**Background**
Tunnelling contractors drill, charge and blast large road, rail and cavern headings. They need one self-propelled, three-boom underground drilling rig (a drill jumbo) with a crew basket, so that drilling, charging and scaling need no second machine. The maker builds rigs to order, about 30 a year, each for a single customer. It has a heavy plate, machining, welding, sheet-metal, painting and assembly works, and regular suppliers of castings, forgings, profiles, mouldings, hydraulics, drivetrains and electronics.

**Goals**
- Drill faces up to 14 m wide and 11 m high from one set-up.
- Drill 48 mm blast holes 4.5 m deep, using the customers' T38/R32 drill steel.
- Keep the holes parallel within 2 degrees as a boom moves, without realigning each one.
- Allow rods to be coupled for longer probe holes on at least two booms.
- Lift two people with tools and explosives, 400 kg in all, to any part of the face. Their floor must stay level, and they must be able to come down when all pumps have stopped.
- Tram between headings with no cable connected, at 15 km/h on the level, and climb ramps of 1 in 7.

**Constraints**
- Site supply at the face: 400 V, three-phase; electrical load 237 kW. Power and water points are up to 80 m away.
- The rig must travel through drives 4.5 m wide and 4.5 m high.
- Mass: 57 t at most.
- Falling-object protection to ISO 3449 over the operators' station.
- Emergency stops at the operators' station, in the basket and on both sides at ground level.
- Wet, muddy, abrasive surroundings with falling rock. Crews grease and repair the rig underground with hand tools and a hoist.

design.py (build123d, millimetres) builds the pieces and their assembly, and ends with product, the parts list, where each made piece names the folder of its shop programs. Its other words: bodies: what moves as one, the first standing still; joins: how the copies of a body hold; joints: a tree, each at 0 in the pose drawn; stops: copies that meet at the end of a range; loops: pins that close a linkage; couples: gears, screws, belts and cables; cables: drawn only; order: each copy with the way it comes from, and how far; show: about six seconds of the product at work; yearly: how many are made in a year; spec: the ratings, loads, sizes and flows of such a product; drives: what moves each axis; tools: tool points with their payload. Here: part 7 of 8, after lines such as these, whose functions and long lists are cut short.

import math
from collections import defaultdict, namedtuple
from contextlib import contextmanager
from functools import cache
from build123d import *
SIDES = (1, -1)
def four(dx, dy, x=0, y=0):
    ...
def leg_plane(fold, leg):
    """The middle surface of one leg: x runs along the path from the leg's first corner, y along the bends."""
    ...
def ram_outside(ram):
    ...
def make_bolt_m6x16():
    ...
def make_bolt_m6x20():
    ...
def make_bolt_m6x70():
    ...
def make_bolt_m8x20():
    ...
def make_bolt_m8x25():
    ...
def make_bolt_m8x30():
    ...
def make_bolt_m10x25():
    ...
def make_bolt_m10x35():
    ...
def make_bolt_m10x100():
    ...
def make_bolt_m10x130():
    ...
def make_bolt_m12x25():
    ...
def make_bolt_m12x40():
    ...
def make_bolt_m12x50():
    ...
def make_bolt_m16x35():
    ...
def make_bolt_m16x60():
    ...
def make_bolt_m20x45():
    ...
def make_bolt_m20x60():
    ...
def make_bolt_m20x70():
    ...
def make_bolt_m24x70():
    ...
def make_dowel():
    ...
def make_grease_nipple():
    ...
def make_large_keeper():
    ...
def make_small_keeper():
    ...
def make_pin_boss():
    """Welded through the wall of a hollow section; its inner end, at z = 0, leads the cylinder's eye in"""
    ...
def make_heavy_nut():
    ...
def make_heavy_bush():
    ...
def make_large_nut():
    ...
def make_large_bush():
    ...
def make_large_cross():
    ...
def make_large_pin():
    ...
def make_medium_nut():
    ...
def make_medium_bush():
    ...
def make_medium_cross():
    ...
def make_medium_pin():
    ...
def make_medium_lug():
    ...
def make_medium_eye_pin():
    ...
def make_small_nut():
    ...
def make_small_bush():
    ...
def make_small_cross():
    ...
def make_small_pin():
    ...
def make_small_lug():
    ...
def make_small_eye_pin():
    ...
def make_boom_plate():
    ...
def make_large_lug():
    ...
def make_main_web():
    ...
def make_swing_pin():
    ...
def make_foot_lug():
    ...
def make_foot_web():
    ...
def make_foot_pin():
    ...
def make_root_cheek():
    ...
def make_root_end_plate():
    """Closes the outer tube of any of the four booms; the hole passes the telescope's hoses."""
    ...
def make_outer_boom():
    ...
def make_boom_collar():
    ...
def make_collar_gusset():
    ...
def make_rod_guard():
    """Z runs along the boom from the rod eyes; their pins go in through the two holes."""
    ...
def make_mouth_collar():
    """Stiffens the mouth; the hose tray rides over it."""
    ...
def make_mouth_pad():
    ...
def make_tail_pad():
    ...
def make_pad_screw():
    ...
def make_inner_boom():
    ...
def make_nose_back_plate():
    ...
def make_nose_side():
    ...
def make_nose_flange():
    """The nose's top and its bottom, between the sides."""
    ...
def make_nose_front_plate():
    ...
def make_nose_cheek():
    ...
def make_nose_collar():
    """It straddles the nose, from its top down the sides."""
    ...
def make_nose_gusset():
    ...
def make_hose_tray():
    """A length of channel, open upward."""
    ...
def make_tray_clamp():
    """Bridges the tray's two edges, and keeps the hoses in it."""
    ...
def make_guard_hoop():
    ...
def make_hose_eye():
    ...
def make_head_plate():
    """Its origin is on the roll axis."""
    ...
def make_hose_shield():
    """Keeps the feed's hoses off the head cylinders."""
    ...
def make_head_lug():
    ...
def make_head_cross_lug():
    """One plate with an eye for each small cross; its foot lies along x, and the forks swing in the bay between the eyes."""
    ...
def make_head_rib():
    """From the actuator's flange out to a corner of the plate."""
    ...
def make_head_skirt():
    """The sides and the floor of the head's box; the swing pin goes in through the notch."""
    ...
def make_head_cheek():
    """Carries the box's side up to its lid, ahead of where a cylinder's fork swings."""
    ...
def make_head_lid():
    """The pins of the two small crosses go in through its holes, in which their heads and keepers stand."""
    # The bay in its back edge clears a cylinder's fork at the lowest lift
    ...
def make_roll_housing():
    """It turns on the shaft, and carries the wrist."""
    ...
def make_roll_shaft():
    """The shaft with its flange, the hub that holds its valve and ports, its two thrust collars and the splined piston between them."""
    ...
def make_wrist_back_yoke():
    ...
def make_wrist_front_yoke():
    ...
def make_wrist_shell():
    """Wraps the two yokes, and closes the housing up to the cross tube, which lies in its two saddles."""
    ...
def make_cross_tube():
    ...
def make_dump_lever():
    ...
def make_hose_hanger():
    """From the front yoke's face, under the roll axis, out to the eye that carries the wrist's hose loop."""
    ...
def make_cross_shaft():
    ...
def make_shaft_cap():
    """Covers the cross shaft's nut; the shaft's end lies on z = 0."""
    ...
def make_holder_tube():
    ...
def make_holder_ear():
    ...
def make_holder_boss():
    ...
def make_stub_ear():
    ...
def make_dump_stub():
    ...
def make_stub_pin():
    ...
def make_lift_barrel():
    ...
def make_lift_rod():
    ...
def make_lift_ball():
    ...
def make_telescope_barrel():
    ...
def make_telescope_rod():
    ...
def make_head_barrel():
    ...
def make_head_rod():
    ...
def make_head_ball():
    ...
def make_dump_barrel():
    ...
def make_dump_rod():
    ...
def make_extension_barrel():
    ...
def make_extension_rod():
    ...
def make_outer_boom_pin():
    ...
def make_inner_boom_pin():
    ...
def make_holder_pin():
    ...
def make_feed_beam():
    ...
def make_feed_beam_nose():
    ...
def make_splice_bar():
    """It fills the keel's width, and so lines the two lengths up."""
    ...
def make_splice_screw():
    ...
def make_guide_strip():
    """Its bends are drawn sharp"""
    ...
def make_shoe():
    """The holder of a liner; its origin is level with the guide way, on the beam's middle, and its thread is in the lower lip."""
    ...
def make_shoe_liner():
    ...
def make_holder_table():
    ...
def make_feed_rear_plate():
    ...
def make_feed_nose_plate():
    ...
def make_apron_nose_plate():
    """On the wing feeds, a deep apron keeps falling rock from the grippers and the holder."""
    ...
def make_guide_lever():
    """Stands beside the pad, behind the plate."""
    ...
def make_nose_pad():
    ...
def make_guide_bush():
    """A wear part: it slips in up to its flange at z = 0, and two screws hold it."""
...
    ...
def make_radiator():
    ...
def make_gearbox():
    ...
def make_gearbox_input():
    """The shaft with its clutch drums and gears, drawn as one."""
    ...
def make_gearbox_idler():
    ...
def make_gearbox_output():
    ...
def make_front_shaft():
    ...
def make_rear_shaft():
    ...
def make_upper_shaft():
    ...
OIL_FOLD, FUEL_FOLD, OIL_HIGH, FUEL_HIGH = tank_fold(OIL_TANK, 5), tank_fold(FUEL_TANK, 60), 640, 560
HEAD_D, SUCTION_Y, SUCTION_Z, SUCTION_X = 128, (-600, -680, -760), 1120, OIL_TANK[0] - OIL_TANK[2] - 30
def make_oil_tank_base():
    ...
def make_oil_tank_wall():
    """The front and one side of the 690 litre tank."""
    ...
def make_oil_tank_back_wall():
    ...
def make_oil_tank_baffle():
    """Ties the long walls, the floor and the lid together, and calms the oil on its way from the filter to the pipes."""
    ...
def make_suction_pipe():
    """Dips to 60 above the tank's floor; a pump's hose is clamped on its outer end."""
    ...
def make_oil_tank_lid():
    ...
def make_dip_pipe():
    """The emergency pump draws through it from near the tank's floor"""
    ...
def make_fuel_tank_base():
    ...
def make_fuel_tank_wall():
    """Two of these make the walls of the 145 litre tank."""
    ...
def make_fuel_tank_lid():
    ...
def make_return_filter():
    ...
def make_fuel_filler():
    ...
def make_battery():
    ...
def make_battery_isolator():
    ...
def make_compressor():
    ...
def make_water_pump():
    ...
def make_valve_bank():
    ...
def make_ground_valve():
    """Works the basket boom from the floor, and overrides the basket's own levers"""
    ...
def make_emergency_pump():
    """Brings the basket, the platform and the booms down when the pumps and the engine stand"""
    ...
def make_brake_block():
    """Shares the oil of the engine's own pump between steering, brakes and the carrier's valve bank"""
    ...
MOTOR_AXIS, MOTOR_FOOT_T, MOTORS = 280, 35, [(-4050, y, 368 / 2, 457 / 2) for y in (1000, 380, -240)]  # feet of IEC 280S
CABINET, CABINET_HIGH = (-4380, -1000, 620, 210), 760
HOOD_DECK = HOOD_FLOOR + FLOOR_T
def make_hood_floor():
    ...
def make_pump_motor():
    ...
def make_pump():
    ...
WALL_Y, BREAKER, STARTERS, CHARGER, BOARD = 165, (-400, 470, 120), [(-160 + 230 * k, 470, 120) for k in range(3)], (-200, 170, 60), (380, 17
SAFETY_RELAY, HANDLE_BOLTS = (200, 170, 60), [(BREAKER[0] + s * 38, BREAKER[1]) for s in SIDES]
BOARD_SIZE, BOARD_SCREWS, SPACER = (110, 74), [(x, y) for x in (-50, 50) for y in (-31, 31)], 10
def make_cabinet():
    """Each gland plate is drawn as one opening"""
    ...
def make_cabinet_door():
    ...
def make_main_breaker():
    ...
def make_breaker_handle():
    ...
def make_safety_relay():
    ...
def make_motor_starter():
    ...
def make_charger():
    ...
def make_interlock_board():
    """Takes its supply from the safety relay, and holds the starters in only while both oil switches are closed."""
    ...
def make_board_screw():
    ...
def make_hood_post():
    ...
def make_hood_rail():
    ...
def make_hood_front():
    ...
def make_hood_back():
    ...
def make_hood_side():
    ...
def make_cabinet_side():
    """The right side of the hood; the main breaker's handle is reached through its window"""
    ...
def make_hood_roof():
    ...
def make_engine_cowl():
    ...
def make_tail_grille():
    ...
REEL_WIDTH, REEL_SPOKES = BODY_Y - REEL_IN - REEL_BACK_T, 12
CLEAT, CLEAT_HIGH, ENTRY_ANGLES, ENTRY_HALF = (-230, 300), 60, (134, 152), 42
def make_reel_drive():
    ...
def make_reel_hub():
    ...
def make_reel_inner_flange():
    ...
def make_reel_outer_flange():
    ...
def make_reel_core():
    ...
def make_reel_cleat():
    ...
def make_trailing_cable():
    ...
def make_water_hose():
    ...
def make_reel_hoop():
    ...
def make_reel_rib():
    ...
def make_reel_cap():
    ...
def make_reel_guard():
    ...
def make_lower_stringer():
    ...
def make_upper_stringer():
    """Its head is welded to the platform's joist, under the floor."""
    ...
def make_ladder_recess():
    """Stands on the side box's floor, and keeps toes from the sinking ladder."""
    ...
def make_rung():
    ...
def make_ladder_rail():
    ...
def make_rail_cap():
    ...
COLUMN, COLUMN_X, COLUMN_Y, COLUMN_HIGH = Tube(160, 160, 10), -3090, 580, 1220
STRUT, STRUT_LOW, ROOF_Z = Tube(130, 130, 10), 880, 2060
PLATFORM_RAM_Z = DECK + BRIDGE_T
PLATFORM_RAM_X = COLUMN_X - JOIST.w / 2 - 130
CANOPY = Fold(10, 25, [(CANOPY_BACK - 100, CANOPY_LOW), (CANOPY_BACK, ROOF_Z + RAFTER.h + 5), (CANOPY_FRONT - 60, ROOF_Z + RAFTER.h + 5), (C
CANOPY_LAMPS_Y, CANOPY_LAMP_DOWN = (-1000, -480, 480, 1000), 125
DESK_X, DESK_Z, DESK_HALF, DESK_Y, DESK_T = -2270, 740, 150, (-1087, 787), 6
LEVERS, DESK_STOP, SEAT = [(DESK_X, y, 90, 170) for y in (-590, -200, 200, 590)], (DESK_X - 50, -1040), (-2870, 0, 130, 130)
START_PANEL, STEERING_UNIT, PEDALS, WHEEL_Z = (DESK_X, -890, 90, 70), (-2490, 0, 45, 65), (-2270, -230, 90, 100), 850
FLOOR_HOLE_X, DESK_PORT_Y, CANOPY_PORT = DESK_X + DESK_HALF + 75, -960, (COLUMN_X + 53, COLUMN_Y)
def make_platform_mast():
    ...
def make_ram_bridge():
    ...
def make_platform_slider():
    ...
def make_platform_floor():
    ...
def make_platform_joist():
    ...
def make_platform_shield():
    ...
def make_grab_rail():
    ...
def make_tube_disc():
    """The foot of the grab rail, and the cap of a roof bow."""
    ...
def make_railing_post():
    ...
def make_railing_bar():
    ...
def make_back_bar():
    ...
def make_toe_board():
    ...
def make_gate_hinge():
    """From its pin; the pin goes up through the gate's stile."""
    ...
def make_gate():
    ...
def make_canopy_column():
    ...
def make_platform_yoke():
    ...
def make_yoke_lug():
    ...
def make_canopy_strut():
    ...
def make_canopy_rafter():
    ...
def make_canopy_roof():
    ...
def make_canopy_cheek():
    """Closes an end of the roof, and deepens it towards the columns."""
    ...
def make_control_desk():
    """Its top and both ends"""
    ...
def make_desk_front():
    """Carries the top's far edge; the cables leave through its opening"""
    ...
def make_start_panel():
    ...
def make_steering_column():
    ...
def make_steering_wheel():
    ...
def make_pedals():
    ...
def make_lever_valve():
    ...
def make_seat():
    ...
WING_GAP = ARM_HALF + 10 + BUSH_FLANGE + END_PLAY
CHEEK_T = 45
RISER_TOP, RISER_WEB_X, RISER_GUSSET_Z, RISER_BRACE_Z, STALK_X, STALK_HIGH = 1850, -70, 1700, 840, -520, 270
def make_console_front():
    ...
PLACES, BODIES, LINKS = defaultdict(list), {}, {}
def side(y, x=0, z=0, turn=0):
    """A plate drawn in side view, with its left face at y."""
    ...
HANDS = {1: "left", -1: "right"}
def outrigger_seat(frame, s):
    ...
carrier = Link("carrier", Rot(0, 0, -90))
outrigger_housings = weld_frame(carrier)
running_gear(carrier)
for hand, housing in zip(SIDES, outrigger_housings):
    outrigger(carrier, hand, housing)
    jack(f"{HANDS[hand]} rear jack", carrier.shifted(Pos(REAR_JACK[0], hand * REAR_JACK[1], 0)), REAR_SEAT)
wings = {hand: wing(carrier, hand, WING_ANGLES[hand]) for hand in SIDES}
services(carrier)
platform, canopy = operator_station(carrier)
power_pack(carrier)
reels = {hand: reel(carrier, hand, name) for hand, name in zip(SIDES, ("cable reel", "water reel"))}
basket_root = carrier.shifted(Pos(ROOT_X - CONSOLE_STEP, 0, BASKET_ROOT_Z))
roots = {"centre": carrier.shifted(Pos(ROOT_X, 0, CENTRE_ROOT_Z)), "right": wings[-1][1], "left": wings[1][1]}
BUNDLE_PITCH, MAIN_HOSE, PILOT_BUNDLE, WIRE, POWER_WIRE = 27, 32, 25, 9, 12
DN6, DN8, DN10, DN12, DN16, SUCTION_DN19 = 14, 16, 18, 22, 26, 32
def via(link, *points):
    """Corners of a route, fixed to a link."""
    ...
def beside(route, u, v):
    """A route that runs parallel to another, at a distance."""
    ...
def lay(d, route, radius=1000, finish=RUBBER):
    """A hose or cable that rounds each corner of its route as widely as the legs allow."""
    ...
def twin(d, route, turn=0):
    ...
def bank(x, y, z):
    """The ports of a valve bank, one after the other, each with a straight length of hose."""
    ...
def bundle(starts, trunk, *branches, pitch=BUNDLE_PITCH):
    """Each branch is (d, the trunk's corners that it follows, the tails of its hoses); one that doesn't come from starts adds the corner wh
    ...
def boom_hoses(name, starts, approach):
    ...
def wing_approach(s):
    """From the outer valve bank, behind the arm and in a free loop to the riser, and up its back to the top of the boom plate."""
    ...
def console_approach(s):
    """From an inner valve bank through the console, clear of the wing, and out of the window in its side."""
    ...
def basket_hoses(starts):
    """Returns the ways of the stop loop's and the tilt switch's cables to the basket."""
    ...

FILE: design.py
def from_brake_block(y, z):
    """From the block's front face, down through the frame's lid."""
    x, z = BRAKE_BLOCK[0] + 175, DECK + GUARD_T + z
    return via(carrier, (x, y, z), (-2330 + (z - DECK) / 2, y, z), (-2330 + (z - DECK) / 2, y, LOOM_Z - 70))

def carrier_hoses():
    """Wings, jacks, platform and reels from the bank between the rails; steering and brakes from the engine's own pump."""
    starts, x = bank(*CARRIER_BANK[:2], CARRIER_BANK_Z), CARRIER_BANK[0]
    for s in (-1, 1):
        seat, beam = outrigger_seat(carrier, s), LINKS[f"{HANDS[s]} outrigger"]
        hole, _, up = HOUSING_PORTS[0]
        mouth = via(carrier, (x + 230, s * 40, LOOM_Z + 40), (-300, s * 40, 1200), (450, s * 85, 1000)) + via(seat, (hole, s * 260, up), (hole, 0, up))
        # the jack's two hoses pass over the cylinder at the beam's tail, down on both sides of it, and under it at the mouth
        back, mouth_x = OUTRIGGER_PADS
        tails = [(DN12, via(seat, (170, k * 12, JACK_HOSE_Z)) + via(beam, (back + 50, k * 12, JACK_HOSE_Z), (back + 150, k * 62, 50), (mouth_x - 150, k * 62, -50), (mouth_x - 50, k * 12, -JACK_HOSE_Z), (BEAM_END + 36, k * 12, -JACK_HOSE_Z))) for k in SIDES]
        tails += [(DN10, via(seat, (OUTRIGGER_BASE + 30, k * 10, 58), (OUTRIGGER_BASE + 85, k * 10, 56))) for k in SIDES]
        for spot, (d, tail) in zip(four(DN12 / 2 + 1, DN12 / 2 + 1), tails):
            lay(d, next(starts) + beside(mouth, *spot) + tail, 80)
        rod = LINKS[f"{HANDS[s]} wing cylinder rod"]
        for tail in twin(DN16, via(carrier, (-900, s * 190, 1360), (-900, s * 210, 1080), (-900, s * 700, 1080)) + via(rod, (-76, s * 300, 0), (-76, s * 70, 0)), 90):
            lay(DN16, next(starts) + tail)
        trunk = via(carrier, (x - 200, s * 150, LOOM_Z + 40), (-1400, s * LOOM_Y, LOOM_Z), (-2340, s * LOOM_Y, LOOM_Z), (-3300, s * LOOM_Y, LOOM_Z), (-3850, s * LOOM_Y, LOOM_Z), (-5140, s * (LOOM_Y - 40), LOOM_Z), (-5140, s * 500, LOOM_Z), (-5140, s * 600, LOOM_Z))
        jack_top, reel_low = REAR_SEAT - JACK_DROP + JACK_LENGTH, REEL_Z - 146
        branches = [(DN12, 8, twin(DN12, via(carrier, (REAR_JACK[0], s * REAR_JACK[1], LOOM_Z + 20), (REAR_JACK[0], s * REAR_JACK[1], jack_top)))),
                    (DN6, 8, twin(DN6, via(carrier, (REEL_X, s * 580, LOOM_Z), (REEL_X, s * 580, reel_low))))]
        heads = [from_brake_block(s * y, z) + via(carrier, (-2200 + z / 2, s * 240, LOOM_Z - 30)) for y, z in ((85, 45), (85, 85), (85, 125))]
        if s > 0:
            steering = twin(DN10, via(carrier, (-4450, 250, 1200), (-4560, 250, 900)) + via(LINKS["steering cylinder barrel"], (200, 0, 200), (200, 0, ram_outside(STEER_RAM) / 2)))
            rear_brake = via(carrier, (-4150, 280, 1200)) + via(LINKS["rear axle"], (0, 280, 250), (0, 280, KINGPIN_HALF - 10))
            branches += [(DN10, 5, steering, 2, heads), (DN6, 5, [rear_brake], 2, heads[2:])]
        else:
            lift = twin(DN10, via(carrier, (-3520, -200, LOOM_Z + 30), (-3500, 0, PLATFORM_RAM_Z + 135), (PLATFORM_RAM_X - 69, 0, PLATFORM_RAM_Z + 135)))
            pump = via(carrier, (-5300, -250, LOOM_Z), (ENGINE_X - 250, -250, CRANK_Z + ENGINE_PUMP_Z), (ENGINE_X - 250, -75, CRANK_Z + ENGINE_PUMP_Z))
            branches += [(DN10, 4, lift), (DN16, 5, [pump], 2, heads)]
        bundle(starts, trunk, *branches, pitch=DN12 + 2)
    lay(DN6, from_brake_block(45, 45) + via(carrier, (-1750, 90, 1150), (-1650, 95, 800), (-480, 95, 800), (-330, 300, AXLE_Z), (-115, 300, AXLE_Z)), 90)
    lay(DN16, from_brake_block(-45, 45) + via(carrier, (-2050, -70, 1150), (-1330, -70, 1150), (-1300, -70, 950), (x - BANK_HALF, -70, 950)), 90)
    # the steering unit's four hoses and the pedals' lines come down to the block, each set in a sleeve
    for d, unit, y, z in ((44, STEERING_UNIT, 15, 140), (30, PEDALS, -40, 130)):
        z += DECK + GUARD_T
        lay(d, via(platform, (*unit[:2], 0), (*unit[:2], -250)) + via(carrier, (-2200, 4 * y, 2000), (-2300, y, z), (BRAKE_BLOCK[0] + 175, y, z)))


def to_engine(s, start):
    """From a side box through the rail, and back along it to the engine's side."""
    return start + via(carrier, (-2215, s * 490, LOOM_Z - 30), (-2215, s * LOOM_Y, LOOM_Z - 30), (-2340, s * LOOM_Y, LOOM_Z - 48), (-5800, s * LOOM_Y, LOOM_Z - 48), (-5900, s * LOOM_Y, CRANK_Z + 60), (-5900, s * 208, CRANK_Z + 60))


def main_lines():
    """Oil, water, air, fuel and coolant between the units, and the pilot lines from the levers."""
    axis, (bank_x, bank_y), floor = HOOD_DECK + MOTOR_AXIS, VALVE_BANKS[0][:2], BELLY + FLOOR_T
    (head_x, head_y), outer_y = TANK_HEADS[:2], VALVE_BANKS[1][1]
    for k, ((x, y, *_), lane) in enumerate(zip(MOTORS, reversed(SUCTION_Y))):
        inlet_x, low = x - 830 + 90 * (k > 0), HOOD_DECK + 75
        under = [(-4050, lane, axis), (-4400, lane, low), (inlet_x, lane, low), (inlet_x, y - 480, low), (inlet_x, y - 220, axis - 60), (inlet_x, y - 88, axis - 60)]
        lay(70, via(carrier, (SUCTION_X, lane, SUCTION_Z), (-3680, lane, SUCTION_Z), (-3680, lane, axis), *(under if y > 0 else [(inlet_x, lane, axis), (inlet_x, y - 88, axis)])), 275)
        s = 1 if y > 0 else -1
        lane = s * 690 + (25 if k == 0 else -25) * s
        lay(MAIN_HOSE, via(carrier, (x - 820, y, axis + 175), (x - 820, y, 2260), (-4300, lane, 2290), (-3610, lane, 2100), (-3610, lane, 1290), (-3300, lane, 1290), (-3000, lane - s * 60, 1305), (-2070, lane - s * 60, 1290), (-2070, lane - s * 60, 1540), (PORT_X, lane - s * 40, 1510)), 140)
    # the engine's pump draws through the inlet of the last pump set
    lay(42, via(carrier, (x - 1140, y, axis), (ENGINE_X - 200, y, axis), (ENGINE_X - 200, -53, CRANK_Z + ENGINE_PUMP_Z + 53)), 130)
    # pressure and flushing go on from each inner bank to the outer one; the returns meet at the filter
    for s, d, x, z in [(s, *link) for s in SIDES for link in ((MAIN_HOSE, 40, 1500), (25, -40, 1500))] + [(1, 42, 0, 1440)]:
        lay(d, via(carrier, (bank_x + x, s * (bank_y + BANK_SIDE), z), (bank_x + x, s * (outer_y - BANK_SIDE), z)))
    lay(60, via(carrier, (PORT_X, 575, 1440), (head_x - 75, 575, 1440), (head_x - 75, 0, 1440), (head_x, -400, 1440), (head_x, HEAD_D / 2 - head_y, 1440)), 245)
    for y, z, s in ((bank_y, 1505, 1), (outer_y, 1440, -1)):
        lay(42, via(carrier, (PORT_X, -y, z), (head_x, -y, z), (head_x, s * HEAD_D / 2 - head_y, z)), 145)
    lay(25, via(carrier, (PORT_X, 555, 1520), (-1910, 555, 1520), (-1910, -555, 1520), (PORT_X, -555, 1520)), 90)
    for route in twin(DN16, via(carrier, (PORT_X, 660, 1500), (-1930, 660, 1500), (-1900, 480, 1700), (-1880, 60, 1700), (-760, 60, 1700), (-760, 100, 1000), (CARRIER_BANK[0] + BANK_HALF, 100, 1000))):
        lay(DN16, route, 110)
    for unit, face, z in ((COMPRESSOR, 220, 200), (WATER_PUMP, 240, 170)):
        for route in twin(DN12, via(carrier, (PORT_X, 760, 1450), (-1910, 740, 1450), (-2020, 640, 1480), (-2030, 600, 1230), (-2200, 620, 1180), (-2400, unit[1], floor + 400), (-2470, unit[1], floor + z + 60), (-2560, unit[1], floor + z), (unit[0] + face, unit[1], floor + z))):
            lay(DN12, route)
    # water from the reel to its pump and on to the flushing valves, which also take the compressor's air
    lay(50, via(carrier, (REEL_X + 145, -580, REEL_Z), (-5500, -580, REEL_Z), (-5150, -560, 2250), (-4400, -500, 2330), (-3950, 690, 2330), (-3680, 690, 2050), (-3680, 690, 1180), (-3200, 690, 1180), (WATER_PUMP[0] - 170, WATER_PUMP[1], 1270), (WATER_PUMP[0] - 170, WATER_PUMP[1], floor + 400), (WATER_PUMP[0] - 170, WATER_PUMP[1], floor + 350)), 220)
    x, y = WATER_PUMP[0] + 30, WATER_PUMP[1]
    lay(42, via(carrier, (x, y, floor + 270), (x, y, 1220), (-2560, y - 110, 1220), (-2400, 725, 1220), (-2140, 725, 1220), (-2140, 725, 1510), (PORT_X, 735, 1510)), 170)
    lay(25, via(carrier, (COMPRESSOR[0] + 230, COMPRESSOR[1], floor + 500), (-2450, COMPRESSOR[1], floor + 500), (-2140, 540, 1180), (-2140, 540, 1540), (-1950, 790, 1540), (PORT_X, 790, 1510)), 110)
    fuel_z = floor + 2 * FOOT_T + FUEL_HIGH + 60
    for route in twin(DN6, to_engine(1, via(carrier, (head_x, head_y - HEAD_D / 2, fuel_z), (head_x, 500, fuel_z)))):
        lay(DN6, route, 90)
    lay(50, via(carrier, (ENGINE_X - 1330, 0, CRANK_Z + 640), (ENGINE_X - 1330, 0, 2020), (BEARERS_X[2] + 70, 0, 2020)), 180)
    lay(50, via(carrier, (ENGINE_X - 1400, 100, BEARER_Z + 90), (BEARERS_X[2] + 70, 100, BEARER_Z + 90)))
    # the end of each reel's coil goes through window and cleat into the hub
    for d, face in zip((64, 66), reels.values()):
        z, entry = REEL_BACK_T + REEL_WIDTH - CLEAT_HIGH, -math.sqrt((REEL_CORE / 2) ** 2 - CLEAT[1] ** 2)
        lay(d, via(face, (entry, CLEAT[1], z), (70, CLEAT[1], z), (0, 0, 250), (0, 0, 0)))
    # the emergency pump draws from its own dip pipe through a short suction hose, and feeds the basket's bank
    (x, y, *_), (dip_x, dip_y) = EMERGENCY_PUMP, DIP_PIPE
    lay(SUCTION_DN19, via(carrier, (dip_x, -dip_y, DIP_TOP), (dip_x, -dip_y, DECK + 60), (x + 130, 25 - y, DECK + 60)), 100)
    lay(DN6, via(carrier, (x + 130, -y, DECK + 100), (x + 260, -y, DECK + 100), (x + 330, 80 - y, DECK + 100), (-2280, 80 - y, DECK + 100), (-2100, -740, 1600), (-1920, -740, 1470), (PORT_X, -740, 1470)), 90)
    # each block of levers has a bundle of pilot lines to its bank
    ends = [via(carrier, (-2150, y * 0.8, 1900), (-2080, y + math.copysign(120, y), 1480), (PORT_X, y + math.copysign(120, y), 1480)) for y in (-outer_y, bank_y, outer_y)]
    ends.insert(2, via(carrier, (-2080, 0, 1560), (-2080, 0, 1230), (-1310, 0, 1230), (-1310, 0, 1000), (CARRIER_BANK[0] - BANK_HALF, 0, 1000)))
    for (x, y, *_), end in zip(LEVERS, ends):
        lay(PILOT_BUNDLE, via(platform, (x + 65, y, DESK_Z + 45), (x + 285, y, DESK_Z + 60), (FLOOR_HOLE_X + 20, y / 8, 300), (FLOOR_HOLE_X + 20, y / 8, -250)) + end, 110)
    for s, dy in four(1, DN8 / 2 + 1):
        x, y, start, hole = CANOPY_PORT[0], s * CANOPY_PORT[1] + dy, LEVERS[2][1] + s * 100 + dy, s * 130 + dy
        lay(DN8, via(platform, (DESK_X + 65, start, DESK_Z + 45), (FLOOR_HOLE_X, start, DESK_Z + 45), (FLOOR_HOLE_X - 20, hole, 200), (FLOOR_HOLE_X - 20, hole, -170), (x, y, -190), (x, y, 150), (x - 9, y, 260)), 120)


def wiring(to_basket, to_tilt_switch):
    """Motor cables, and the 24 V circuits from the fuse box."""
    inside = carrier.shifted(Pos(*CABINET[:2], HOOD_DECK))
    lay(64, via(carrier, (REEL_X + 145, 580, REEL_Z), (-5600, 580, REEL_Z), (-5200, 560, 2230), (-5200, CABINET[1] + 40, HOOD_DECK + 660)) + via(inside, (-530, 40, 660)), 300)
    for k in (-1, 0, 1):
        lay(26, via(inside, (-540, 40 + 27 * k, 660), (BREAKER[0] + 53 * k, 70 + 27 * k, 660), (BREAKER[0] + 53 * k, 70 + 27 * k, BREAKER[1] + 104)))
    for k, ((x, z, _), motor) in enumerate(zip(STARTERS, MOTORS)):
        y, high = 14 + 32 * k, 690
        for pole in (-1, 0, 1):
            low = 280 + 16 * pole
            lay(14, via(inside, (BREAKER[0] + 53 * pole, y + 10, BREAKER[1] - 104), (BREAKER[0] + 53 * pole, y + 10, low), (x - 66 * pole, y + 10, low), (x - 66 * pole, y + 10, z - 104)), 55)
        lay(30, via(inside, (x, y, z + 104), (x, y, high), (700 + 40 * k, y, high - 12)) + via(carrier, (-3560 - 35 * k, -700, 2280), (-3560 - 35 * k, motor[1], 2250), (-3800, motor[1], HOOD_DECK + 540), (motor[0] + 20, motor[1], HOOD_DECK + 540)), 130)
        lay(WIRE, via(inside, (BOARD[0] - 37 + 25 * k, WALL_Y - SPACER - 2, BOARD[1] - 26), (BOARD[0] - 37 + 25 * k, -40, BOARD[1] - 26), (x + 88, -40, 290), (x + 88, 10, 310), (x + 88, 10, z - 104)), 40)
    lay(WIRE, via(inside, (BREAKER[0] - 60, 120, BREAKER[1] - 104), (BREAKER[0] - 60, 120, CHARGER[1]), (CHARGER[0] - 110, 120, CHARGER[1])), 50)
    # the safety relay gives the board its supply (J1) and its enable (J2)
    relay_x, relay_z, _ = SAFETY_RELAY
    for x, y in ((-37, 100), (-15, 80)):
        lay(WIRE, via(inside, (relay_x + 22, y, relay_z + 26), (BOARD[0] + x, y, BOARD[1] + 26), (BOARD[0] + x, WALL_Y - SPACER - 2, BOARD[1] + 26)), 50)
    relay = [via(inside, (relay_x, WALL_Y - 120, relay_z + z), (relay_x, -10, relay_z + z), (relay_x + 150, -10, relay_z + z + 60)) for z in (-24, -12, 0, 12, 24)]
    board = [via(inside, (BOARD[0] + x, WALL_Y - SPACER - 2, BOARD[1] + z), (BOARD[0] + x, 40, BOARD[1] + z)) for x, z in ((13, 26), (32, 26), (32, -26))]
    charger = via(inside, (CHARGER[0] + 110, 90, CHARGER[1]), (60, 90, CHARGER[1]), (120, -50, CHARGER[1]), (300, -50, CHARGER[1]))
    starters = via(inside, (STARTERS[2][0] + 100, 60, STARTERS[2][1]), (470, 60, STARTERS[2][1]))
    trunk = via(inside, (470, 40, 300), (470, 40, 630), (690, 40, 630)) + via(carrier, (-3600, -720, 2000), (-3600, -720, 1280), (-3250, -720, 1280), (-3050, -600, 1305), (-2200, -600, 1300), (-2200, -440, LOOM_Z - 20), (-2200, -90, LOOM_Z - 20))
    lid, skirt = BELLY + FLOOR_T + 2 * FOOT_T + OIL_HIGH, lambda s: via(carrier, (SKIRT_STOP[0], s * 1320, 1310), (SKIRT_STOP[0], s * 1320, SKIRT_STOP[1]), (SKIRT_STOP[0], s * BODY_Y, SKIRT_STOP[1]))
    switches = [via(carrier, (-2400, -OIL_TANK[1] + y, lid + 50), (TANK_HEADS[0] - HEAD_D / 2, -OIL_TANK[1] + y, lid + 50)) for y in (-10, 10)]
    up = via(carrier, (-2130, -60, 1550)) + via(platform, (FLOOR_HOLE_X - 25, -40, -300), (FLOOR_HOLE_X - 25, -40, 30), (FLOOR_HOLE_X - 25, -40, 150))
    desk_stop = via(platform, (FLOOR_HOLE_X - 25, DESK_PORT_Y, 150), (*DESK_STOP, 150), (*DESK_STOP, DESK_Z))
    panel = lambda y: via(platform, (FLOOR_HOLE_X - 20, START_PANEL[1] + y, 250), (FLOOR_HOLE_X - 20, START_PANEL[1] + y, DESK_Z + 45), (START_PANEL[0] + 75, START_PANEL[1] + y, DESK_Z + 45))
    fuse = lambda x: via(carrier, (-2200, 560, LOOM_Z - 20), (ISOLATOR[0] + x, 900, 1100), (ISOLATOR[0] + x, ISOLATOR[1] - 25, 1000), (ISOLATOR[0] + x, ISOLATOR[1] - 25, BELLY + FLOOR_T + 150))
    top = BELLY + FLOOR_T + 260
    batteries = [[(x + 70, y + s * 90, top) for s in (-1, 1)] for x, y, *_ in BATTERIES]
    over = lambda point: [(point[0], point[1], point[2] + 160), point]
    coil = lambda y: via(carrier, (-1940, y, 1490), (PORT_X, y, 1490))  # a bank's dump valve
    dump_valve = via(carrier, (-2080, -570, 1300), (-2080, -570, 1490)) + coil(-600)
    bundle(iter([]), trunk,
           (POWER_WIRE, 10, [fuse(-12), fuse(0)], 0, [charger, relay[0]]),
           (POWER_WIRE, 10, [up + panel(-30)], 1, [starters]),
           (WIRE, 6, [via(carrier, (-2400, -1320, 1310)) + skirt(-1)], 0, relay[1:]),
           (WIRE, 10, [via(carrier, (-2200, 0, 1550), (-1900, -560, 1800)) + to_basket], 0, relay[2:]),
           (WIRE, 7, [dump_valve], 0, relay[3:]),
           (WIRE, 10, [beside(up, 0, 13) + panel(-15)], 0, relay[4:]),
           (WIRE, 6, switches, 0, board),
           (WIRE, 10, [beside(up, 0, -13) + panel(0)], 0, board[2:]), pitch=POWER_WIRE + 1)
    # the dump valves of all five banks, and the engine's run relay, are chained
    (_, inner, *_), (_, outer, *_) = VALVE_BANKS
    lay(WIRE, to_engine(-1, beside(dump_valve, 0, WIRE + 1)[:0:-1] + via(carrier, (-2080, -550, LOOM_Z))), 80)
    lay(WIRE, coil(-620)[::-1] + via(carrier, (-1940, -700, 1740), (-1940, 80 - outer, 1740)) + coil(80 - outer), 40)
    lay(WIRE, coil(-585)[::-1] + coil(600), 40)
    lay(WIRE, coil(620)[::-1] + coil(outer - 80), 40)
    lay(WIRE, coil(585)[::-1] + via(carrier, (-2100, 30, 1500), (-2100, 30, 1260), (-1260, 30, 1260), (-1260, 30, 960), (CARRIER_BANK[0] - BANK_HALF, 30, 960)), 40)
    # from the same chain, the lock valve in the ground valve is fed over the basket's tilt switch
    valve_x, valve_y, *_ = GROUND_VALVE
    lock = [via(carrier, (valve_x + 120, y - valve_y, DECK + 62), (-2260, y - valve_y, DECK + 75), (-2050, y - 1100, 1750)) for y in (-6, 6)]
    lay(WIRE, lock[0] + via(carrier, (-1960, -660, 1720)) + coil(-640), 60)
    lay(WIRE, lock[1] + via(carrier, (-1900, -700, 1800)) + to_tilt_switch)
    # the earth bar is bonded to the door and to the frame
    lay(6, via(inside, (-500, WALL_Y, 100), (-500, -180, 100)))
    lay(18, via(inside, (-580, 100, 200), (-720, 100, 200), (-720, 100, 0)), 80)
    # both channels of the stop loop go on from button to button
    across_frame = via(carrier, (-2200, -1000, 1310), (-2200, -460, 1300), (-2200, 460, 1300), (-2200, 1000, 1310))
    lay(WIRE, skirt(-1)[::-1] + across_frame + skirt(1), 100)
    lay(WIRE, skirt(1)[::-1] + across_frame[:1:-1] + via(carrier, (-2200, 60, 1300)) + beside(up, 12, 0) + desk_stop, 100)
    lay(WIRE, desk_stop[::-1] + beside(up, -12, 0)[::-1] + via(carrier, (-1900, -540, 1780)) + beside(to_basket[:-4], 10, 0) + to_basket[-4:])
    # the fuse box feeds the operator's panel, and the panel's switch the three chains of lamps
    lay(POWER_WIRE, fuse(12)[::-1] + via(carrier, (-2200, 100, LOOM_Z - 20)) + beside(up, 12, 13) + panel(15), 100)
    hole, _, low = HOUSING_PORTS[1]
    nose = via(carrier, (-2100, -60, 1200), (-300, -60, 1200), (400, -70, 1050)) + via(outrigger_seat(carrier, -1), (hole, -300, low), (hole, 170, low)) + via(carrier, (1120, LAMPS_Y[1], LAMP_Z), (NOSE_FACE, LAMPS_Y[1], LAMP_Z))
    lay(WIRE, panel(30)[::-1] + beside(up, -12, 13)[::-1] + nose, 100)
    roof = canopy.shifted(side(0) * Location(leg_plane(CANOPY, 2)))
    lay(WIRE, panel(45)[::-1] + via(platform, (FLOOR_HOLE_X - 20, DESK_PORT_Y, 60), (DESK_X, -1050, 40), (DESK_X - 300, -1060, 40), (COLUMN_X + 110, -640, 40), (COLUMN_X + 110, -640, 900)) + via(canopy, (COLUMN_X + 110, -700, ROOF_Z - 40))
        + via(roof, (CANOPY_LAMP_DOWN, CANOPY_LAMPS_Y[2], 120), (CANOPY_LAMP_DOWN, CANOPY_LAMPS_Y[2], -CANOPY.t / 2)), 100)
    for a, b in zip(LAMPS_Y, LAMPS_Y[1:]):
        lay(WIRE, via(carrier, (NOSE_FACE, a + 4, LAMP_Z), (NOSE_FACE - 70, a + 4, LAMP_Z), (NOSE_FACE - 70, b - 4, LAMP_Z), (NOSE_FACE, b - 4, LAMP_Z)), 40)
    for a, b in zip(CANOPY_LAMPS_Y, CANOPY_LAMPS_Y[1:]):
        lay(WIRE, via(roof, (CANOPY_LAMP_DOWN, a + 4, -CANOPY.t / 2), (CANOPY_LAMP_DOWN, a + 4, 70), (CANOPY_LAMP_DOWN, b - 4, 70), (CANOPY_LAMP_DOWN, b - 4, -CANOPY.t / 2)), 40)
    riser, lamp_z = LINKS["right wing riser"], RISER_TOP + STALK_HIGH + 60
    behind = [via(riser, (STALK_X + x, WING_GAP - 60, lamp_z), (STALK_X + x, WING_GAP + CHEEK_T, lamp_z)) for x in (60, -60)]
    lay(WIRE, panel(60)[::-1] + beside(up, -12, -13)[:0:-1] + via(carrier, (-2100, -400, 2000)) + beside(wing_approach(-1)[:-1], 80, 0)[1:] + behind[0])
    lay(WIRE, behind[0][::-1] + behind[1], 40)
    # two 12 V batteries in series feed the isolator and its fuse box, and so the starter and the emergency pump; the frame is their return
    lay(16, via(carrier, *over(batteries[0][1])[::-1], *over(batteries[1][0])), 80)
    lay(16, via(carrier, *over(batteries[0][0])[::-1], (batteries[0][0][0], FRAME_OUT, top + 160)), 80)
    studs = [(ISOLATOR[0] + s * 30, ISOLATOR[1], BELLY + FLOOR_T + 170) for s in SIDES]
    lay(16, via(carrier, *over(batteries[1][1])[::-1], (*studs[0][:2], top + 160), studs[0]), 80)
    out = via(carrier, studs[1], (*studs[1][:2], top + 280), (-2200, 560, LOOM_Z - 60))
    lay(16, out + via(carrier, (-2200, 330, LOOM_Z - 60), (-2330, 322, LOOM_Z + 28), (-5650, 322, LOOM_Z + 28), (-5750, 290, CRANK_Z + 60), (-5750, 208, CRANK_Z + 60)), 80)
    x, y, *_ = EMERGENCY_PUMP
    lay(POWER_WIRE, beside(out, 15, 0) + via(carrier, (-2230, 440, LOOM_Z - 10), (-2230, -480, LOOM_Z - 10), (-2150, -620, LOOM_Z), (-2150, -640, DECK + 60), (-2300, -1150, DECK + 30), (x + 75, 130 - y, DECK + 30), (x + 75, 50 - y, DECK + 60)), 80)


PORT_X = VALVE_BANKS[0][0] - BANK_HALF  # the rear faces of the banks on the decks
DECK_BANKS = {(s, k): bank(x, s * y, DECK) for s in SIDES for k, (x, y, *_) in enumerate(VALVE_BANKS)}
boom_hoses("centre", DECK_BANKS[1, 0], console_approach(1) + via(roots["centre"], (-60, 560, 60), (200, 440, 340)))
for hand in SIDES:
    boom_hoses(HANDS[hand], DECK_BANKS[hand, 1], wing_approach(hand))
carrier_hoses()
main_lines()
wiring(*basket_hoses(DECK_BANKS[-1, 0]))

if __name__ == "__main__":
    assembly = Compound(children=[
        *[place * make_bolt_m6x16() for place in PLACES["Bolt m6x16"]],  # Bolt m6x16
        *[place * make_bolt_m6x20() for place in PLACES["Bolt m6x20"]],  # Bolt m6x20
        *[place * make_bolt_m6x70() for place in PLACES["Bolt m6x70"]],  # Bolt m6x70
        *[place * make_bolt_m8x20() for place in PLACES["Bolt m8x20"]],  # Bolt m8x20
        *[place * make_bolt_m8x25() for place in PLACES["Bolt m8x25"]],  # Bolt m8x25
        *[place * make_bolt_m8x30() for place in PLACES["Bolt m8x30"]],  # Bolt m8x30
        *[place * make_bolt_m10x25() for place in PLACES["Bolt m10x25"]],  # Bolt m10x25
        *[place * make_bolt_m10x35() for place in PLACES["Bolt m10x35"]],  # Bolt m10x35
        *[place * make_bolt_m10x100() for place in PLACES["Bolt m10x100"]],  # Bolt m10x100
        *[place * make_bolt_m10x130() for place in PLACES["Bolt m10x130"]],  # Bolt m10x130
        *[place * make_bolt_m12x25() for place in PLACES["Bolt m12x25"]],  # Bolt m12x25
        *[place * make_bolt_m12x40() for place in PLACES["Bolt m12x40"]],  # Bolt m12x40
        *[place * make_bolt_m12x50() for place in PLACES["Bolt m12x50"]],  # Bolt m12x50
        *[place * make_bolt_m16x35() for place in PLACES["Bolt m16x35"]],  # Bolt m16x35
        *[place * make_bolt_m16x60() for place in PLACES["Bolt m16x60"]],  # Bolt m16x60
        *[place * make_bolt_m20x45() for place in PLACES["Bolt m20x45"]],  # Bolt m20x45
        *[place * make_bolt_m20x60() for place in PLACES["Bolt m20x60"]],  # Bolt m20x60
        *[place * make_bolt_m20x70() for place in PLACES["Bolt m20x70"]],  # Bolt m20x70
        *[place * make_bolt_m24x70() for place in PLACES["Bolt m24x70"]],  # Bolt m24x70
        *[place * make_dowel() for place in PLACES["Dowel"]],  # Dowel
        *[place * make_grease_nipple() for place in PLACES["Grease nipple"]],  # Grease nipple
        *[place * make_large_keeper() for place in PLACES["Large keeper"]],  # Large keeper
        *[place * make_small_keeper() for place in PLACES["Small keeper"]],  # Small keeper
        *[place * make_pin_boss() for place in PLACES["Pin boss"]],  # Pin boss
        *[place * make_heavy_nut() for place in PLACES["Heavy nut"]],  # Heavy nut
        *[place * make_heavy_bush() for place in PLACES["Heavy bush"]],  # Heavy bush
        *[place * make_large_nut() for place in PLACES["Large nut"]],  # Large nut
        *[place * make_large_bush() for place in PLACES["Large bush"]],  # Large bush
        *[place * make_large_cross() for place in PLACES["Large cross"]],  # Large cross
        *[place * make_large_pin() for place in PLACES["Large pin"]],  # Large pin
        *[place * make_medium_nut() for place in PLACES["Medium nut"]],  # Medium nut
        *[place * make_medium_bush() for place in PLACES["Medium bush"]],  # Medium bush
        *[place * make_medium_cross() for place in PLACES["Medium cross"]],  # Medium cross
        *[place * make_medium_pin() for place in PLACES["Medium pin"]],  # Medium pin
        *[place * make_medium_lug() for place in PLACES["Medium lug"]],  # Medium lug
        *[place * make_medium_eye_pin() for place in PLACES["Medium eye pin"]],  # Medium eye pin
        *[place * make_small_nut() for place in PLACES["Small nut"]],  # Small nut
        *[place * make_small_bush() for place in PLACES["Small bush"]],  # Small bush
        *[place * make_small_cross() for place in PLACES["Small cross"]],  # Small cross
        *[place * make_small_pin() for place in PLACES["Small pin"]],  # Small pin
        *[place * make_small_lug() for place in PLACES["Small lug"]],  # Small lug
        *[place * make_small_eye_pin() for place in PLACES["Small eye pin"]],  # Small eye pin
        *[place * make_boom_plate() for place in PLACES["Boom plate"]],  # Boom plate
        *[place * make_large_lug() for place in PLACES["Large lug"]],  # Large lug
        *[place * make_main_web() for place in PLACES["Main web"]],  # Main web
        *[place * make_swing_pin() for place in PLACES["Swing pin"]],  # Swing pin
        *[place * make_foot_lug() for place in PLACES["Foot lug"]],  # Foot lug
        *[place * make_foot_web() for place in PLACES["Foot web"]],  # Foot web
        *[place * make_foot_pin() for place in PLACES["Foot pin"]],  # Foot pin
        *[place * make_root_cheek() for place in PLACES["Root cheek"]],  # Root cheek
        *[place * make_root_end_plate() for place in PLACES["Root end plate"]],  # Root end plate
        *[place * make_outer_boom() for place in PLACES["Outer boom"]],  # Outer boom
        *[place * make_boom_collar() for place in PLACES["Boom collar"]],  # Boom collar
        *[place * make_collar_gusset() for place in PLACES["Collar gusset"]],  # Collar gusset
        *[place * make_rod_guard() for place in PLACES["Rod guard"]],  # Rod guard
        *[place * make_mouth_collar() for place in PLACES["Mouth collar"]],  # Mouth collar
        *[place * make_mouth_pad() for place in PLACES["Mouth pad"]],  # Mouth pad
        *[place * make_tail_pad() for place in PLACES["Tail pad"]],  # Tail pad
        *[place * make_pad_screw() for place in PLACES["Pad screw"]],  # Pad screw
        *[place * make_inner_boom() for place in PLACES["Inner boom"]],  # Inner boom
        *[place * make_nose_back_plate() for place in PLACES["Nose back plate"]],  # Nose back plate
        *[place * make_nose_side() for place in PLACES["Nose side"]],  # Nose side
        *[place * make_nose_flange() for place in PLACES["Nose flange"]],  # Nose flange
        *[place * make_nose_front_plate() for place in PLACES["Nose front plate"]],  # Nose front plate
        *[place * make_nose_cheek() for place in PLACES["Nose cheek"]],  # Nose cheek
        *[place * make_nose_collar() for place in PLACES["Nose collar"]],  # Nose collar
        *[place * make_nose_gusset() for place in PLACES["Nose gusset"]],  # Nose gusset
        *[place * make_hose_tray() for place in PLACES["Hose tray"]],  # Hose tray
        *[place * make_tray_clamp() for place in PLACES["Tray clamp"]],  # Tray clamp
        *[place * make_guard_hoop() for place in PLACES["Guard hoop"]],  # Guard hoop
        *[place * make_hose_eye() for place in PLACES["Hose eye"]],  # Hose eye
        *[place * make_head_plate() for place in PLACES["Head plate"]],  # Head plate
        *[place * make_hose_shield() for place in PLACES["Hose shield"]],  # Hose shield
        *[place * make_head_lug() for place in PLACES["Head lug"]],  # Head lug
        *[place * make_head_cross_lug() for place in PLACES["Head cross lug"]],  # Head cross lug
        *[place * make_head_rib() for place in PLACES["Head rib"]],  # Head rib
        *[place * make_head_skirt() for place in PLACES["Head skirt"]],  # Head skirt
        *[place * make_head_cheek() for place in PLACES["Head cheek"]],  # Head cheek
        *[place * make_head_lid() for place in PLACES["Head lid"]],  # Head lid
        *[place * make_roll_housing() for place in PLACES["Roll housing"]],  # Roll housing
        *[place * make_roll_shaft() for place in PLACES["Roll shaft"]],  # Roll shaft
        *[place * make_wrist_back_yoke() for place in PLACES["Wrist back yoke"]],  # Wrist back yoke
        *[place * make_wrist_front_yoke() for place in PLACES["Wrist front yoke"]],  # Wrist front yoke
        *[place * make_wrist_shell() for place in PLACES["Wrist shell"]],  # Wrist shell
        *[place * make_cross_tube() for place in PLACES["Cross tube"]],  # Cross tube
        *[place * make_dump_lever() for place in PLACES["Dump lever"]],  # Dump lever
        *[place * make_hose_hanger() for place in PLACES["Hose hanger"]],  # Hose hanger
        *[place * make_cross_shaft() for place in PLACES["Cross shaft"]],  # Cross shaft
        *[place * make_shaft_cap() for place in PLACES["Shaft cap"]],  # Shaft cap
        *[place * make_holder_tube() for place in PLACES["Holder tube"]],  # Holder tube
        *[place * make_holder_ear() for place in PLACES["Holder ear"]],  # Holder ear

        *[place * make_holder_boss() for place in PLACES["Holder boss"]],  # Holder boss
        *[place * make_stub_ear() for place in PLACES["Stub ear"]],  # Stub ear
        *[place * make_dump_stub() for place in PLACES["Dump stub"]],  # Dump stub
        *[place * make_stub_pin() for place in PLACES["Stub pin"]],  # Stub pin
        *[place * make_lift_barrel() for place in PLACES["Lift barrel"]],  # Lift barrel
        *[place * make_lift_rod() for place in PLACES["Lift rod"]],  # Lift rod
        *[place * make_lift_ball() for place in PLACES["Lift ball"]],  # Lift ball
        *[place * make_telescope_barrel() for place in PLACES["Telescope barrel"]],  # Telescope barrel
        *[place * make_telescope_rod() for place in PLACES["Telescope rod"]],  # Telescope rod
        *[place * make_head_barrel() for place in PLACES["Head barrel"]],  # Head barrel
        *[place * make_head_rod() for place in PLACES["Head rod"]],  # Head rod
        *[place * make_head_ball() for place in PLACES["Head ball"]],  # Head ball
        *[place * make_dump_barrel() for place in PLACES["Dump barrel"]],  # Dump barrel
        *[place * make_dump_rod() for place in PLACES["Dump rod"]],  # Dump rod
        *[place * make_extension_barrel() for place in PLACES["Extension barrel"]],  # Extension barrel
        *[place * make_extension_rod() for place in PLACES["Extension rod"]],  # Extension rod
        *[place * make_outer_boom_pin() for place in PLACES["Outer boom pin"]],  # Outer boom pin
        *[place * make_inner_boom_pin() for place in PLACES["Inner boom pin"]],  # Inner boom pin
        *[place * make_holder_pin() for place in PLACES["Holder pin"]],  # Holder pin
        *[place * make_feed_beam() for place in PLACES["Feed beam"]],  # Feed beam
        *[place * make_feed_beam_nose() for place in PLACES["Feed beam nose"]],  # Feed beam nose
        *[place * make_splice_bar() for place in PLACES["Splice bar"]],  # Splice bar
        *[place * make_splice_screw() for place in PLACES["Splice screw"]],  # Splice screw
        *[place * make_guide_strip() for place in PLACES["Guide strip"]],  # Guide strip
        *[place * make_shoe() for place in PLACES["Shoe"]],  # Shoe
        *[place * make_shoe_liner() for place in PLACES["Shoe liner"]],  # Shoe liner
        *[place * make_holder_table() for place in PLACES["Holder table"]],  # Holder table
        *[place * make_feed_rear_plate() for place in PLACES["Feed rear plate"]],  # Feed rear plate
        *[place * make_feed_nose_plate() for place in PLACES["Feed nose plate"]],  # Feed nose plate
        *[place * make_apron_nose_plate() for place in PLACES["Apron nose plate"]],  # Apron nose plate
        *[place * make_guide_lever() for place in PLACES["Guide lever"]],  # Guide lever
        *[place * make_nose_pad() for place in PLACES["Nose pad"]],  # Nose pad
        *[place * make_guide_bush() for place in PLACES["Guide bush"]],  # Guide bush
        *[place * make_drum_cradle() for place in PLACES["Drum cradle"]],  # Drum cradle
        *[place * make_drill_cradle() for place in PLACES["Drill cradle"]],  # Drill cradle
        *[place * make_guide_cradle() for place in PLACES["Guide cradle"]],  # Guide cradle
        *[place * make_guide_post() for place in PLACES["Guide post"]],  # Guide post
        *[place * make_hose_drum() for place in PLACES["Hose drum"]],  # Hose drum
        *[place * make_rope_sheave() for place in PLACES["Rope sheave"]],  # Rope sheave
        *[place * make_rope_end() for place in PLACES["Rope end"]],  # Rope end
        *[place * make_rope_tensioner() for place in PLACES["Rope tensioner"]],  # Rope tensioner
        *[place * make_rope_nut() for place in PLACES["Rope nut"]],  # Rope nut
        *[place * make_drum_pin() for place in PLACES["Drum pin"]],  # Drum pin
        *[place * make_sheave_pin() for place in PLACES["Sheave pin"]],  # Sheave pin
        *[place * make_feed_barrel() for place in PLACES["Feed barrel"]],  # Feed barrel
        *[place * make_feed_rod() for place in PLACES["Feed rod"]],  # Feed rod
        *[place * make_drill_housing() for place in PLACES["Drill housing"]],  # Drill housing
        *[place * make_impact_piston() for place in PLACES["Impact piston"]],  # Impact piston
        *[place * make_drill_shank() for place in PLACES["Drill shank"]],  # Drill shank
        *[place * make_drill_pinion() for place in PLACES["Drill pinion"]],  # Drill pinion
        *[place * make_coupling() for place in PLACES["Coupling"]],  # Coupling
        *[place * make_drill_rod() for place in PLACES["Drill rod"]],  # Drill rod
        *[place * make_drill_bit() for place in PLACES["Drill bit"]],  # Drill bit
        *[place * make_bracket_standoff() for place in PLACES["Bracket standoff"]],  # Bracket standoff
        *[place * make_nut_plate() for place in PLACES["Nut plate"]],  # Nut plate
        *[place * make_side_bracket() for place in PLACES["Side bracket"]],  # Side bracket
        *[place * make_hose_manifold() for place in PLACES["Hose manifold"]],  # Hose manifold
        *[place * make_rod_gripper() for place in PLACES["Rod gripper"]],  # Rod gripper
        *[place * make_gripper_arm() for place in PLACES["Gripper arm"]],  # Gripper arm
        *[place * make_gripper_jaw() for place in PLACES["Gripper jaw"]],  # Gripper jaw
        *[place * make_front_rail() for place in PLACES["Front rail"]],  # Front rail
        *[place * make_rear_rail() for place in PLACES["Rear rail"]],  # Rear rail
        *[place * make_cross_member() for place in PLACES["Cross member"]],  # Cross member
        *[place * make_nose_box_top() for place in PLACES["Nose box top"]],  # Nose box top
        *[place * make_nose_box_bottom() for place in PLACES["Nose box bottom"]],  # Nose box bottom
        *[place * make_axle_pad() for place in PLACES["Axle pad"]],  # Axle pad
        *[place * make_engine_bearer() for place in PLACES["Engine bearer"]],  # Engine bearer
        *[place * make_valve_shelf() for place in PLACES["Valve shelf"]],  # Valve shelf
        *[place * make_frame_lid() for place in PLACES["Frame lid"]],  # Frame lid
        *[place * make_belly_guard() for place in PLACES["Belly guard"]],  # Belly guard
        *[place * make_tail_pan() for place in PLACES["Tail pan"]],  # Tail pan
        *[place * make_sump_guard() for place in PLACES["Sump guard"]],  # Sump guard
        *[place * make_tail_plate() for place in PLACES["Tail plate"]],  # Tail plate
        *[place * make_left_box_floor() for place in PLACES["Left box floor"]],  # Left box floor
        *[place * make_right_box_floor() for place in PLACES["Right box floor"]],  # Right box floor
        *[place * make_bulkhead() for place in PLACES["Bulkhead"]],  # Bulkhead
        *[place * make_side_skirt() for place in PLACES["Side skirt"]],  # Side skirt
        *[place * make_ladder_skirt() for place in PLACES["Ladder skirt"]],  # Ladder skirt
        *[place * make_tail_skirt() for place in PLACES["Tail skirt"]],  # Tail skirt
        *[place * make_arch_bulkhead() for place in PLACES["Arch bulkhead"]],  # Arch bulkhead
        *[place * make_side_deck() for place in PLACES["Side deck"]],  # Side deck
        *[place * make_ladder_deck() for place in PLACES["Ladder deck"]],  # Ladder deck
        *[place * make_deck_hatch() for place in PLACES["Deck hatch"]],  # Deck hatch
        *[place * make_mudguard() for place in PLACES["Mudguard"]],  # Mudguard
        *[place * make_outrigger_housing() for place in PLACES["Outrigger housing"]],  # Outrigger housing
        *[place * make_guide_pad() for place in PLACES["Guide pad"]],  # Guide pad
        *[place * make_outrigger_keystone() for place in PLACES["Outrigger keystone"]],  # Outrigger keystone
        *[place * make_outrigger_collar() for place in PLACES["Outrigger collar"]],  # Outrigger collar
        *[place * make_outrigger_rib() for place in PLACES["Outrigger rib"]],  # Outrigger rib
        *[place * make_outrigger_pad() for place in PLACES["Outrigger pad"]],  # Outrigger pad
        *[place * make_outrigger_diaphragm() for place in PLACES["Outrigger diaphragm"]],  # Outrigger diaphragm
        *[place * make_outrigger_beam() for place in PLACES["Outrigger beam"]],  # Outrigger beam
        *[place * make_outrigger_stop() for place in PLACES["Outrigger stop"]],  # Outrigger stop
        *[place * make_jack_sleeve() for place in PLACES["Jack sleeve"]],  # Jack sleeve
        *[place * make_jack_face() for place in PLACES["Jack face"]],  # Jack face
        *[place * make_jack_plate() for place in PLACES["Jack plate"]],  # Jack plate
        *[place * make_jack_lid() for place in PLACES["Jack lid"]],  # Jack lid
        *[place * make_rear_jack_plate() for place in PLACES["Rear jack plate"]],  # Rear jack plate
        *[place * make_jack_barrel() for place in PLACES["Jack barrel"]],  # Jack barrel
        *[place * make_jack_rod() for place in PLACES["Jack rod"]],  # Jack rod
        *[place * make_jack_foot() for place in PLACES["Jack foot"]],  # Jack foot
        *[place * make_foot_boss() for place in PLACES["Foot boss"]],  # Foot boss
        *[place * make_foot_ring() for place in PLACES["Foot ring"]],  # Foot ring
        *[place * make_nose_panel() for place in PLACES["Nose panel"]],  # Nose panel
        *[place * make_nose_brow() for place in PLACES["Nose brow"]],  # Nose brow
        *[place * make_lamp_bezel() for place in PLACES["Lamp bezel"]],  # Lamp bezel
        *[place * make_nose_cover() for place in PLACES["Nose cover"]],  # Nose cover
        *[place * make_work_lamp() for place in PLACES["Work lamp"]],  # Work lamp
        *[place * make_stop_button() for place in PLACES["Stop button"]],  # Stop button
        *[place * make_tyre() for place in PLACES["Tyre"]],  # Tyre
        *[place * make_rim() for place in PLACES["Rim"]],  # Rim
        *[place * make_front_hub() for place in PLACES["Front hub"]],  # Front hub
        *[place * make_rear_hub() for place in PLACES["Rear hub"]],  # Rear hub
        *[place * make_front_pinion() for place in PLACES["Front pinion"]],  # Front pinion
        *[place * make_rear_pinion() for place in PLACES["Rear pinion"]],  # Rear pinion
        *[place * make_rear_half_shafts() for place in PLACES["Rear half shafts"]],  # Rear half shafts
        *[place * make_front_axle() for place in PLACES["Front axle"]],  # Front axle
        *[place * make_rear_axle() for place in PLACES["Rear axle"]],  # Rear axle
        *[place * make_left_knuckle() for place in PLACES["Left knuckle"]],  # Left knuckle
        *[place * make_right_knuckle() for place in PLACES["Right knuckle"]],  # Right knuckle
        *[place * make_tie_rod() for place in PLACES["Tie rod"]],  # Tie rod
        *[place * make_trunnion_plate() for place in PLACES["Trunnion plate"]],  # Trunnion plate
        *[place * make_trunnion_bush() for place in PLACES["Trunnion bush"]],  # Trunnion bush
        *[place * make_engine() for place in PLACES["Engine"]],  # Engine
        *[place * make_converter_shaft() for place in PLACES["Converter shaft"]],  # Converter shaft
        *[place * make_radiator() for place in PLACES["Radiator"]],  # Radiator
        *[place * make_gearbox() for place in PLACES["Gearbox"]],  # Gearbox
        *[place * make_gearbox_input() for place in PLACES["Gearbox input"]],  # Gearbox input
        *[place * make_gearbox_idler() for place in PLACES["Gearbox idler"]],  # Gearbox idler
        *[place * make_gearbox_output() for place in PLACES["Gearbox output"]],  # Gearbox output
        *[place * make_front_shaft() for place in PLACES["Front shaft"]],  # Front shaft
        *[place * make_rear_shaft() for place in PLACES["Rear shaft"]],  # Rear shaft
        *[place * make_upper_shaft() for place in PLACES["Upper shaft"]],  # Upper shaft
        *[place * make_oil_tank_base() for place in PLACES["Oil tank base"]],  # Oil tank base
        *[place * make_oil_tank_wall() for place in PLACES["Oil tank wall"]],  # Oil tank wall
        *[place * make_oil_tank_back_wall() for place in PLACES["Oil tank back wall"]],  # Oil tank back wall
        *[place * make_oil_tank_baffle() for place in PLACES["Oil tank baffle"]],  # Oil tank baffle
        *[place * make_suction_pipe() for place in PLACES["Suction pipe"]],  # Suction pipe
        *[place * make_oil_tank_lid() for place in PLACES["Oil tank lid"]],  # Oil tank lid
        *[place * make_dip_pipe() for place in PLACES["Dip pipe"]],  # Dip pipe
        *[place * make_fuel_tank_base() for place in PLACES["Fuel tank base"]],  # Fuel tank base
        *[place * make_fuel_tank_wall() for place in PLACES["Fuel tank wall"]],  # Fuel tank wall
        *[place * make_fuel_tank_lid() for place in PLACES["Fuel tank lid"]],  # Fuel tank lid
        *[place * make_return_filter() for place in PLACES["Return filter"]],  # Return filter
        *[place * make_fuel_filler() for place in PLACES["Fuel filler"]],  # Fuel filler
        *[place * make_battery() for place in PLACES["Battery"]],  # Battery
        *[place * make_battery_isolator() for place in PLACES["Battery isolator"]],  # Battery isolator
        *[place * make_compressor() for place in PLACES["Compressor"]],  # Compressor
        *[place * make_water_pump() for place in PLACES["Water pump"]],  # Water pump
        *[place * make_valve_bank() for place in PLACES["Valve bank"]],  # Valve bank
        *[place * make_ground_valve() for place in PLACES["Ground valve"]],  # Ground valve
        *[place * make_emergency_pump() for place in PLACES["Emergency pump"]],  # Emergency pump
        *[place * make_brake_block() for place in PLACES["Brake block"]],  # Brake block
        *[place * make_hood_floor() for place in PLACES["Hood floor"]],  # Hood floor
        *[place * make_pump_motor() for place in PLACES["Pump motor"]],  # Pump motor
        *[place * make_pump() for place in PLACES["Pump"]],  # Pump
        *[place * make_cabinet() for place in PLACES["Cabinet"]],  # Cabinet
        *[place * make_cabinet_door() for place in PLACES["Cabinet door"]],  # Cabinet door
        *[place * make_main_breaker() for place in PLACES["Main breaker"]],  # Main breaker
        *[place * make_breaker_handle() for place in PLACES["Breaker handle"]],  # Breaker handle
        *[place * make_safety_relay() for place in PLACES["Safety relay"]],  # Safety relay
        *[place * make_motor_starter() for place in PLACES["Motor starter"]],  # Motor starter
        *[place * make_charger() for place in PLACES["Charger"]],  # Charger
        *[place * make_interlock_board() for place in PLACES["Interlock board"]],  # Interlock board
        *[place * make_board_screw() for place in PLACES["Board screw"]],  # Board screw
        *[place * make_hood_post() for place in PLACES["Hood post"]],  # Hood post
        *[place * make_hood_rail() for place in PLACES["Hood rail"]],  # Hood rail
        *[place * make_hood_front() for place in PLACES["Hood front"]],  # Hood front
        *[place * make_hood_back() for place in PLACES["Hood back"]],  # Hood back
        *[place * make_hood_side() for place in PLACES["Hood side"]],  # Hood side
        *[place * make_cabinet_side() for place in PLACES["Cabinet side"]],  # Cabinet side
        *[place * make_hood_roof() for place in PLACES["Hood roof"]],  # Hood roof
        *[place * make_engine_cowl() for place in PLACES["Engine cowl"]],  # Engine cowl
        *[place * make_tail_grille() for place in PLACES["Tail grille"]],  # Tail grille
        *[place * make_reel_drive() for place in PLACES["Reel drive"]],  # Reel drive
        *[place * make_reel_hub() for place in PLACES["Reel hub"]],  # Reel hub
        *[place * make_reel_inner_flange() for place in PLACES["Reel inner flange"]],  # Reel inner flange
        *[place * make_reel_outer_flange() for place in PLACES["Reel outer flange"]],  # Reel outer flange
        *[place * make_reel_core() for place in PLACES["Reel core"]],  # Reel core
        *[place * make_reel_cleat() for place in PLACES["Reel cleat"]],  # Reel cleat
        *[place * make_trailing_cable() for place in PLACES["Trailing cable"]],  # Trailing cable
        *[place * make_water_hose() for place in PLACES["Water hose"]],  # Water hose
        *[place * make_reel_hoop() for place in PLACES["Reel hoop"]],  # Reel hoop
        *[place * make_reel_rib() for place in PLACES["Reel rib"]],  # Reel rib
        *[place * make_reel_cap() for place in PLACES["Reel cap"]],  # Reel cap
        *[place * make_reel_guard() for place in PLACES["Reel guard"]],  # Reel guard
        *[place * make_lower_stringer() for place in PLACES["Lower stringer"]],  # Lower stringer
        *[place * make_upper_stringer() for place in PLACES["Upper stringer"]],  # Upper stringer
        *[place * make_ladder_recess() for place in PLACES["Ladder recess"]],  # Ladder recess
        *[place * make_rung() for place in PLACES["Rung"]],  # Rung
        *[place * make_ladder_rail() for place in PLACES["Ladder rail"]],  # Ladder rail
        *[place * make_rail_cap() for place in PLACES["Rail cap"]],  # Rail cap
        *[place * make_platform_mast() for place in PLACES["Platform mast"]],  # Platform mast
        *[place * make_ram_bridge() for place in PLACES["Ram bridge"]],  # Ram bridge
        *[place * make_platform_slider() for place in PLACES["Platform slider"]],  # Platform slider
        *[place * make_platform_floor() for place in PLACES["Platform floor"]],  # Platform floor
        *[place * make_platform_joist() for place in PLACES["Platform joist"]],  # Platform joist
        *[place * make_platform_shield() for place in PLACES["Platform shield"]],  # Platform shield
        *[place * make_grab_rail() for place in PLACES["Grab rail"]],  # Grab rail
        *[place * make_tube_disc() for place in PLACES["Tube disc"]],  # Tube disc
        *[place * make_railing_post() for place in PLACES["Railing post"]],  # Railing post
        *[place * make_railing_bar() for place in PLACES["Railing bar"]],  # Railing bar
        *[place * make_back_bar() for place in PLACES["Back bar"]],  # Back bar
        *[place * make_toe_board() for place in PLACES["Toe board"]],  # Toe board
        *[place * make_gate_hinge() for place in PLACES["Gate hinge"]],  # Gate hinge
        *[place * make_gate() for place in PLACES["Gate"]],  # Gate
        *[place * make_canopy_column() for place in PLACES["Canopy column"]],  # Canopy column
        *[place * make_platform_yoke() for place in PLACES["Platform yoke"]],  # Platform yoke
        *[place * make_yoke_lug() for place in PLACES["Yoke lug"]],  # Yoke lug
        *[place * make_canopy_strut() for place in PLACES["Canopy strut"]],  # Canopy strut
        *[place * make_canopy_rafter() for place in PLACES["Canopy rafter"]],  # Canopy rafter
        *[place * make_canopy_roof() for place in PLACES["Canopy roof"]],  # Canopy roof
        *[place * make_canopy_cheek() for place in PLACES["Canopy cheek"]],  # Canopy cheek
        *[place * make_control_desk() for place in PLACES["Control desk"]],  # Control desk
        *[place * make_desk_front() for place in PLACES["Desk front"]],  # Desk front
        *[place * make_start_panel() for place in PLACES["Start panel"]],  # Start panel
        *[place * make_steering_column() for place in PLACES["Steering column"]],  # Steering column
        *[place * make_steering_wheel() for place in PLACES["Steering wheel"]],  # Steering wheel
        *[place * make_pedals() for place in PLACES["Pedals"]],  # Pedals
        *[place * make_lever_valve() for place in PLACES["Lever valve"]],  # Lever valve
        *[place * make_seat() for place in PLACES["Seat"]],  # Seat
        *[place * make_console_front() for place in PLACES["Console front"]],  # Console front
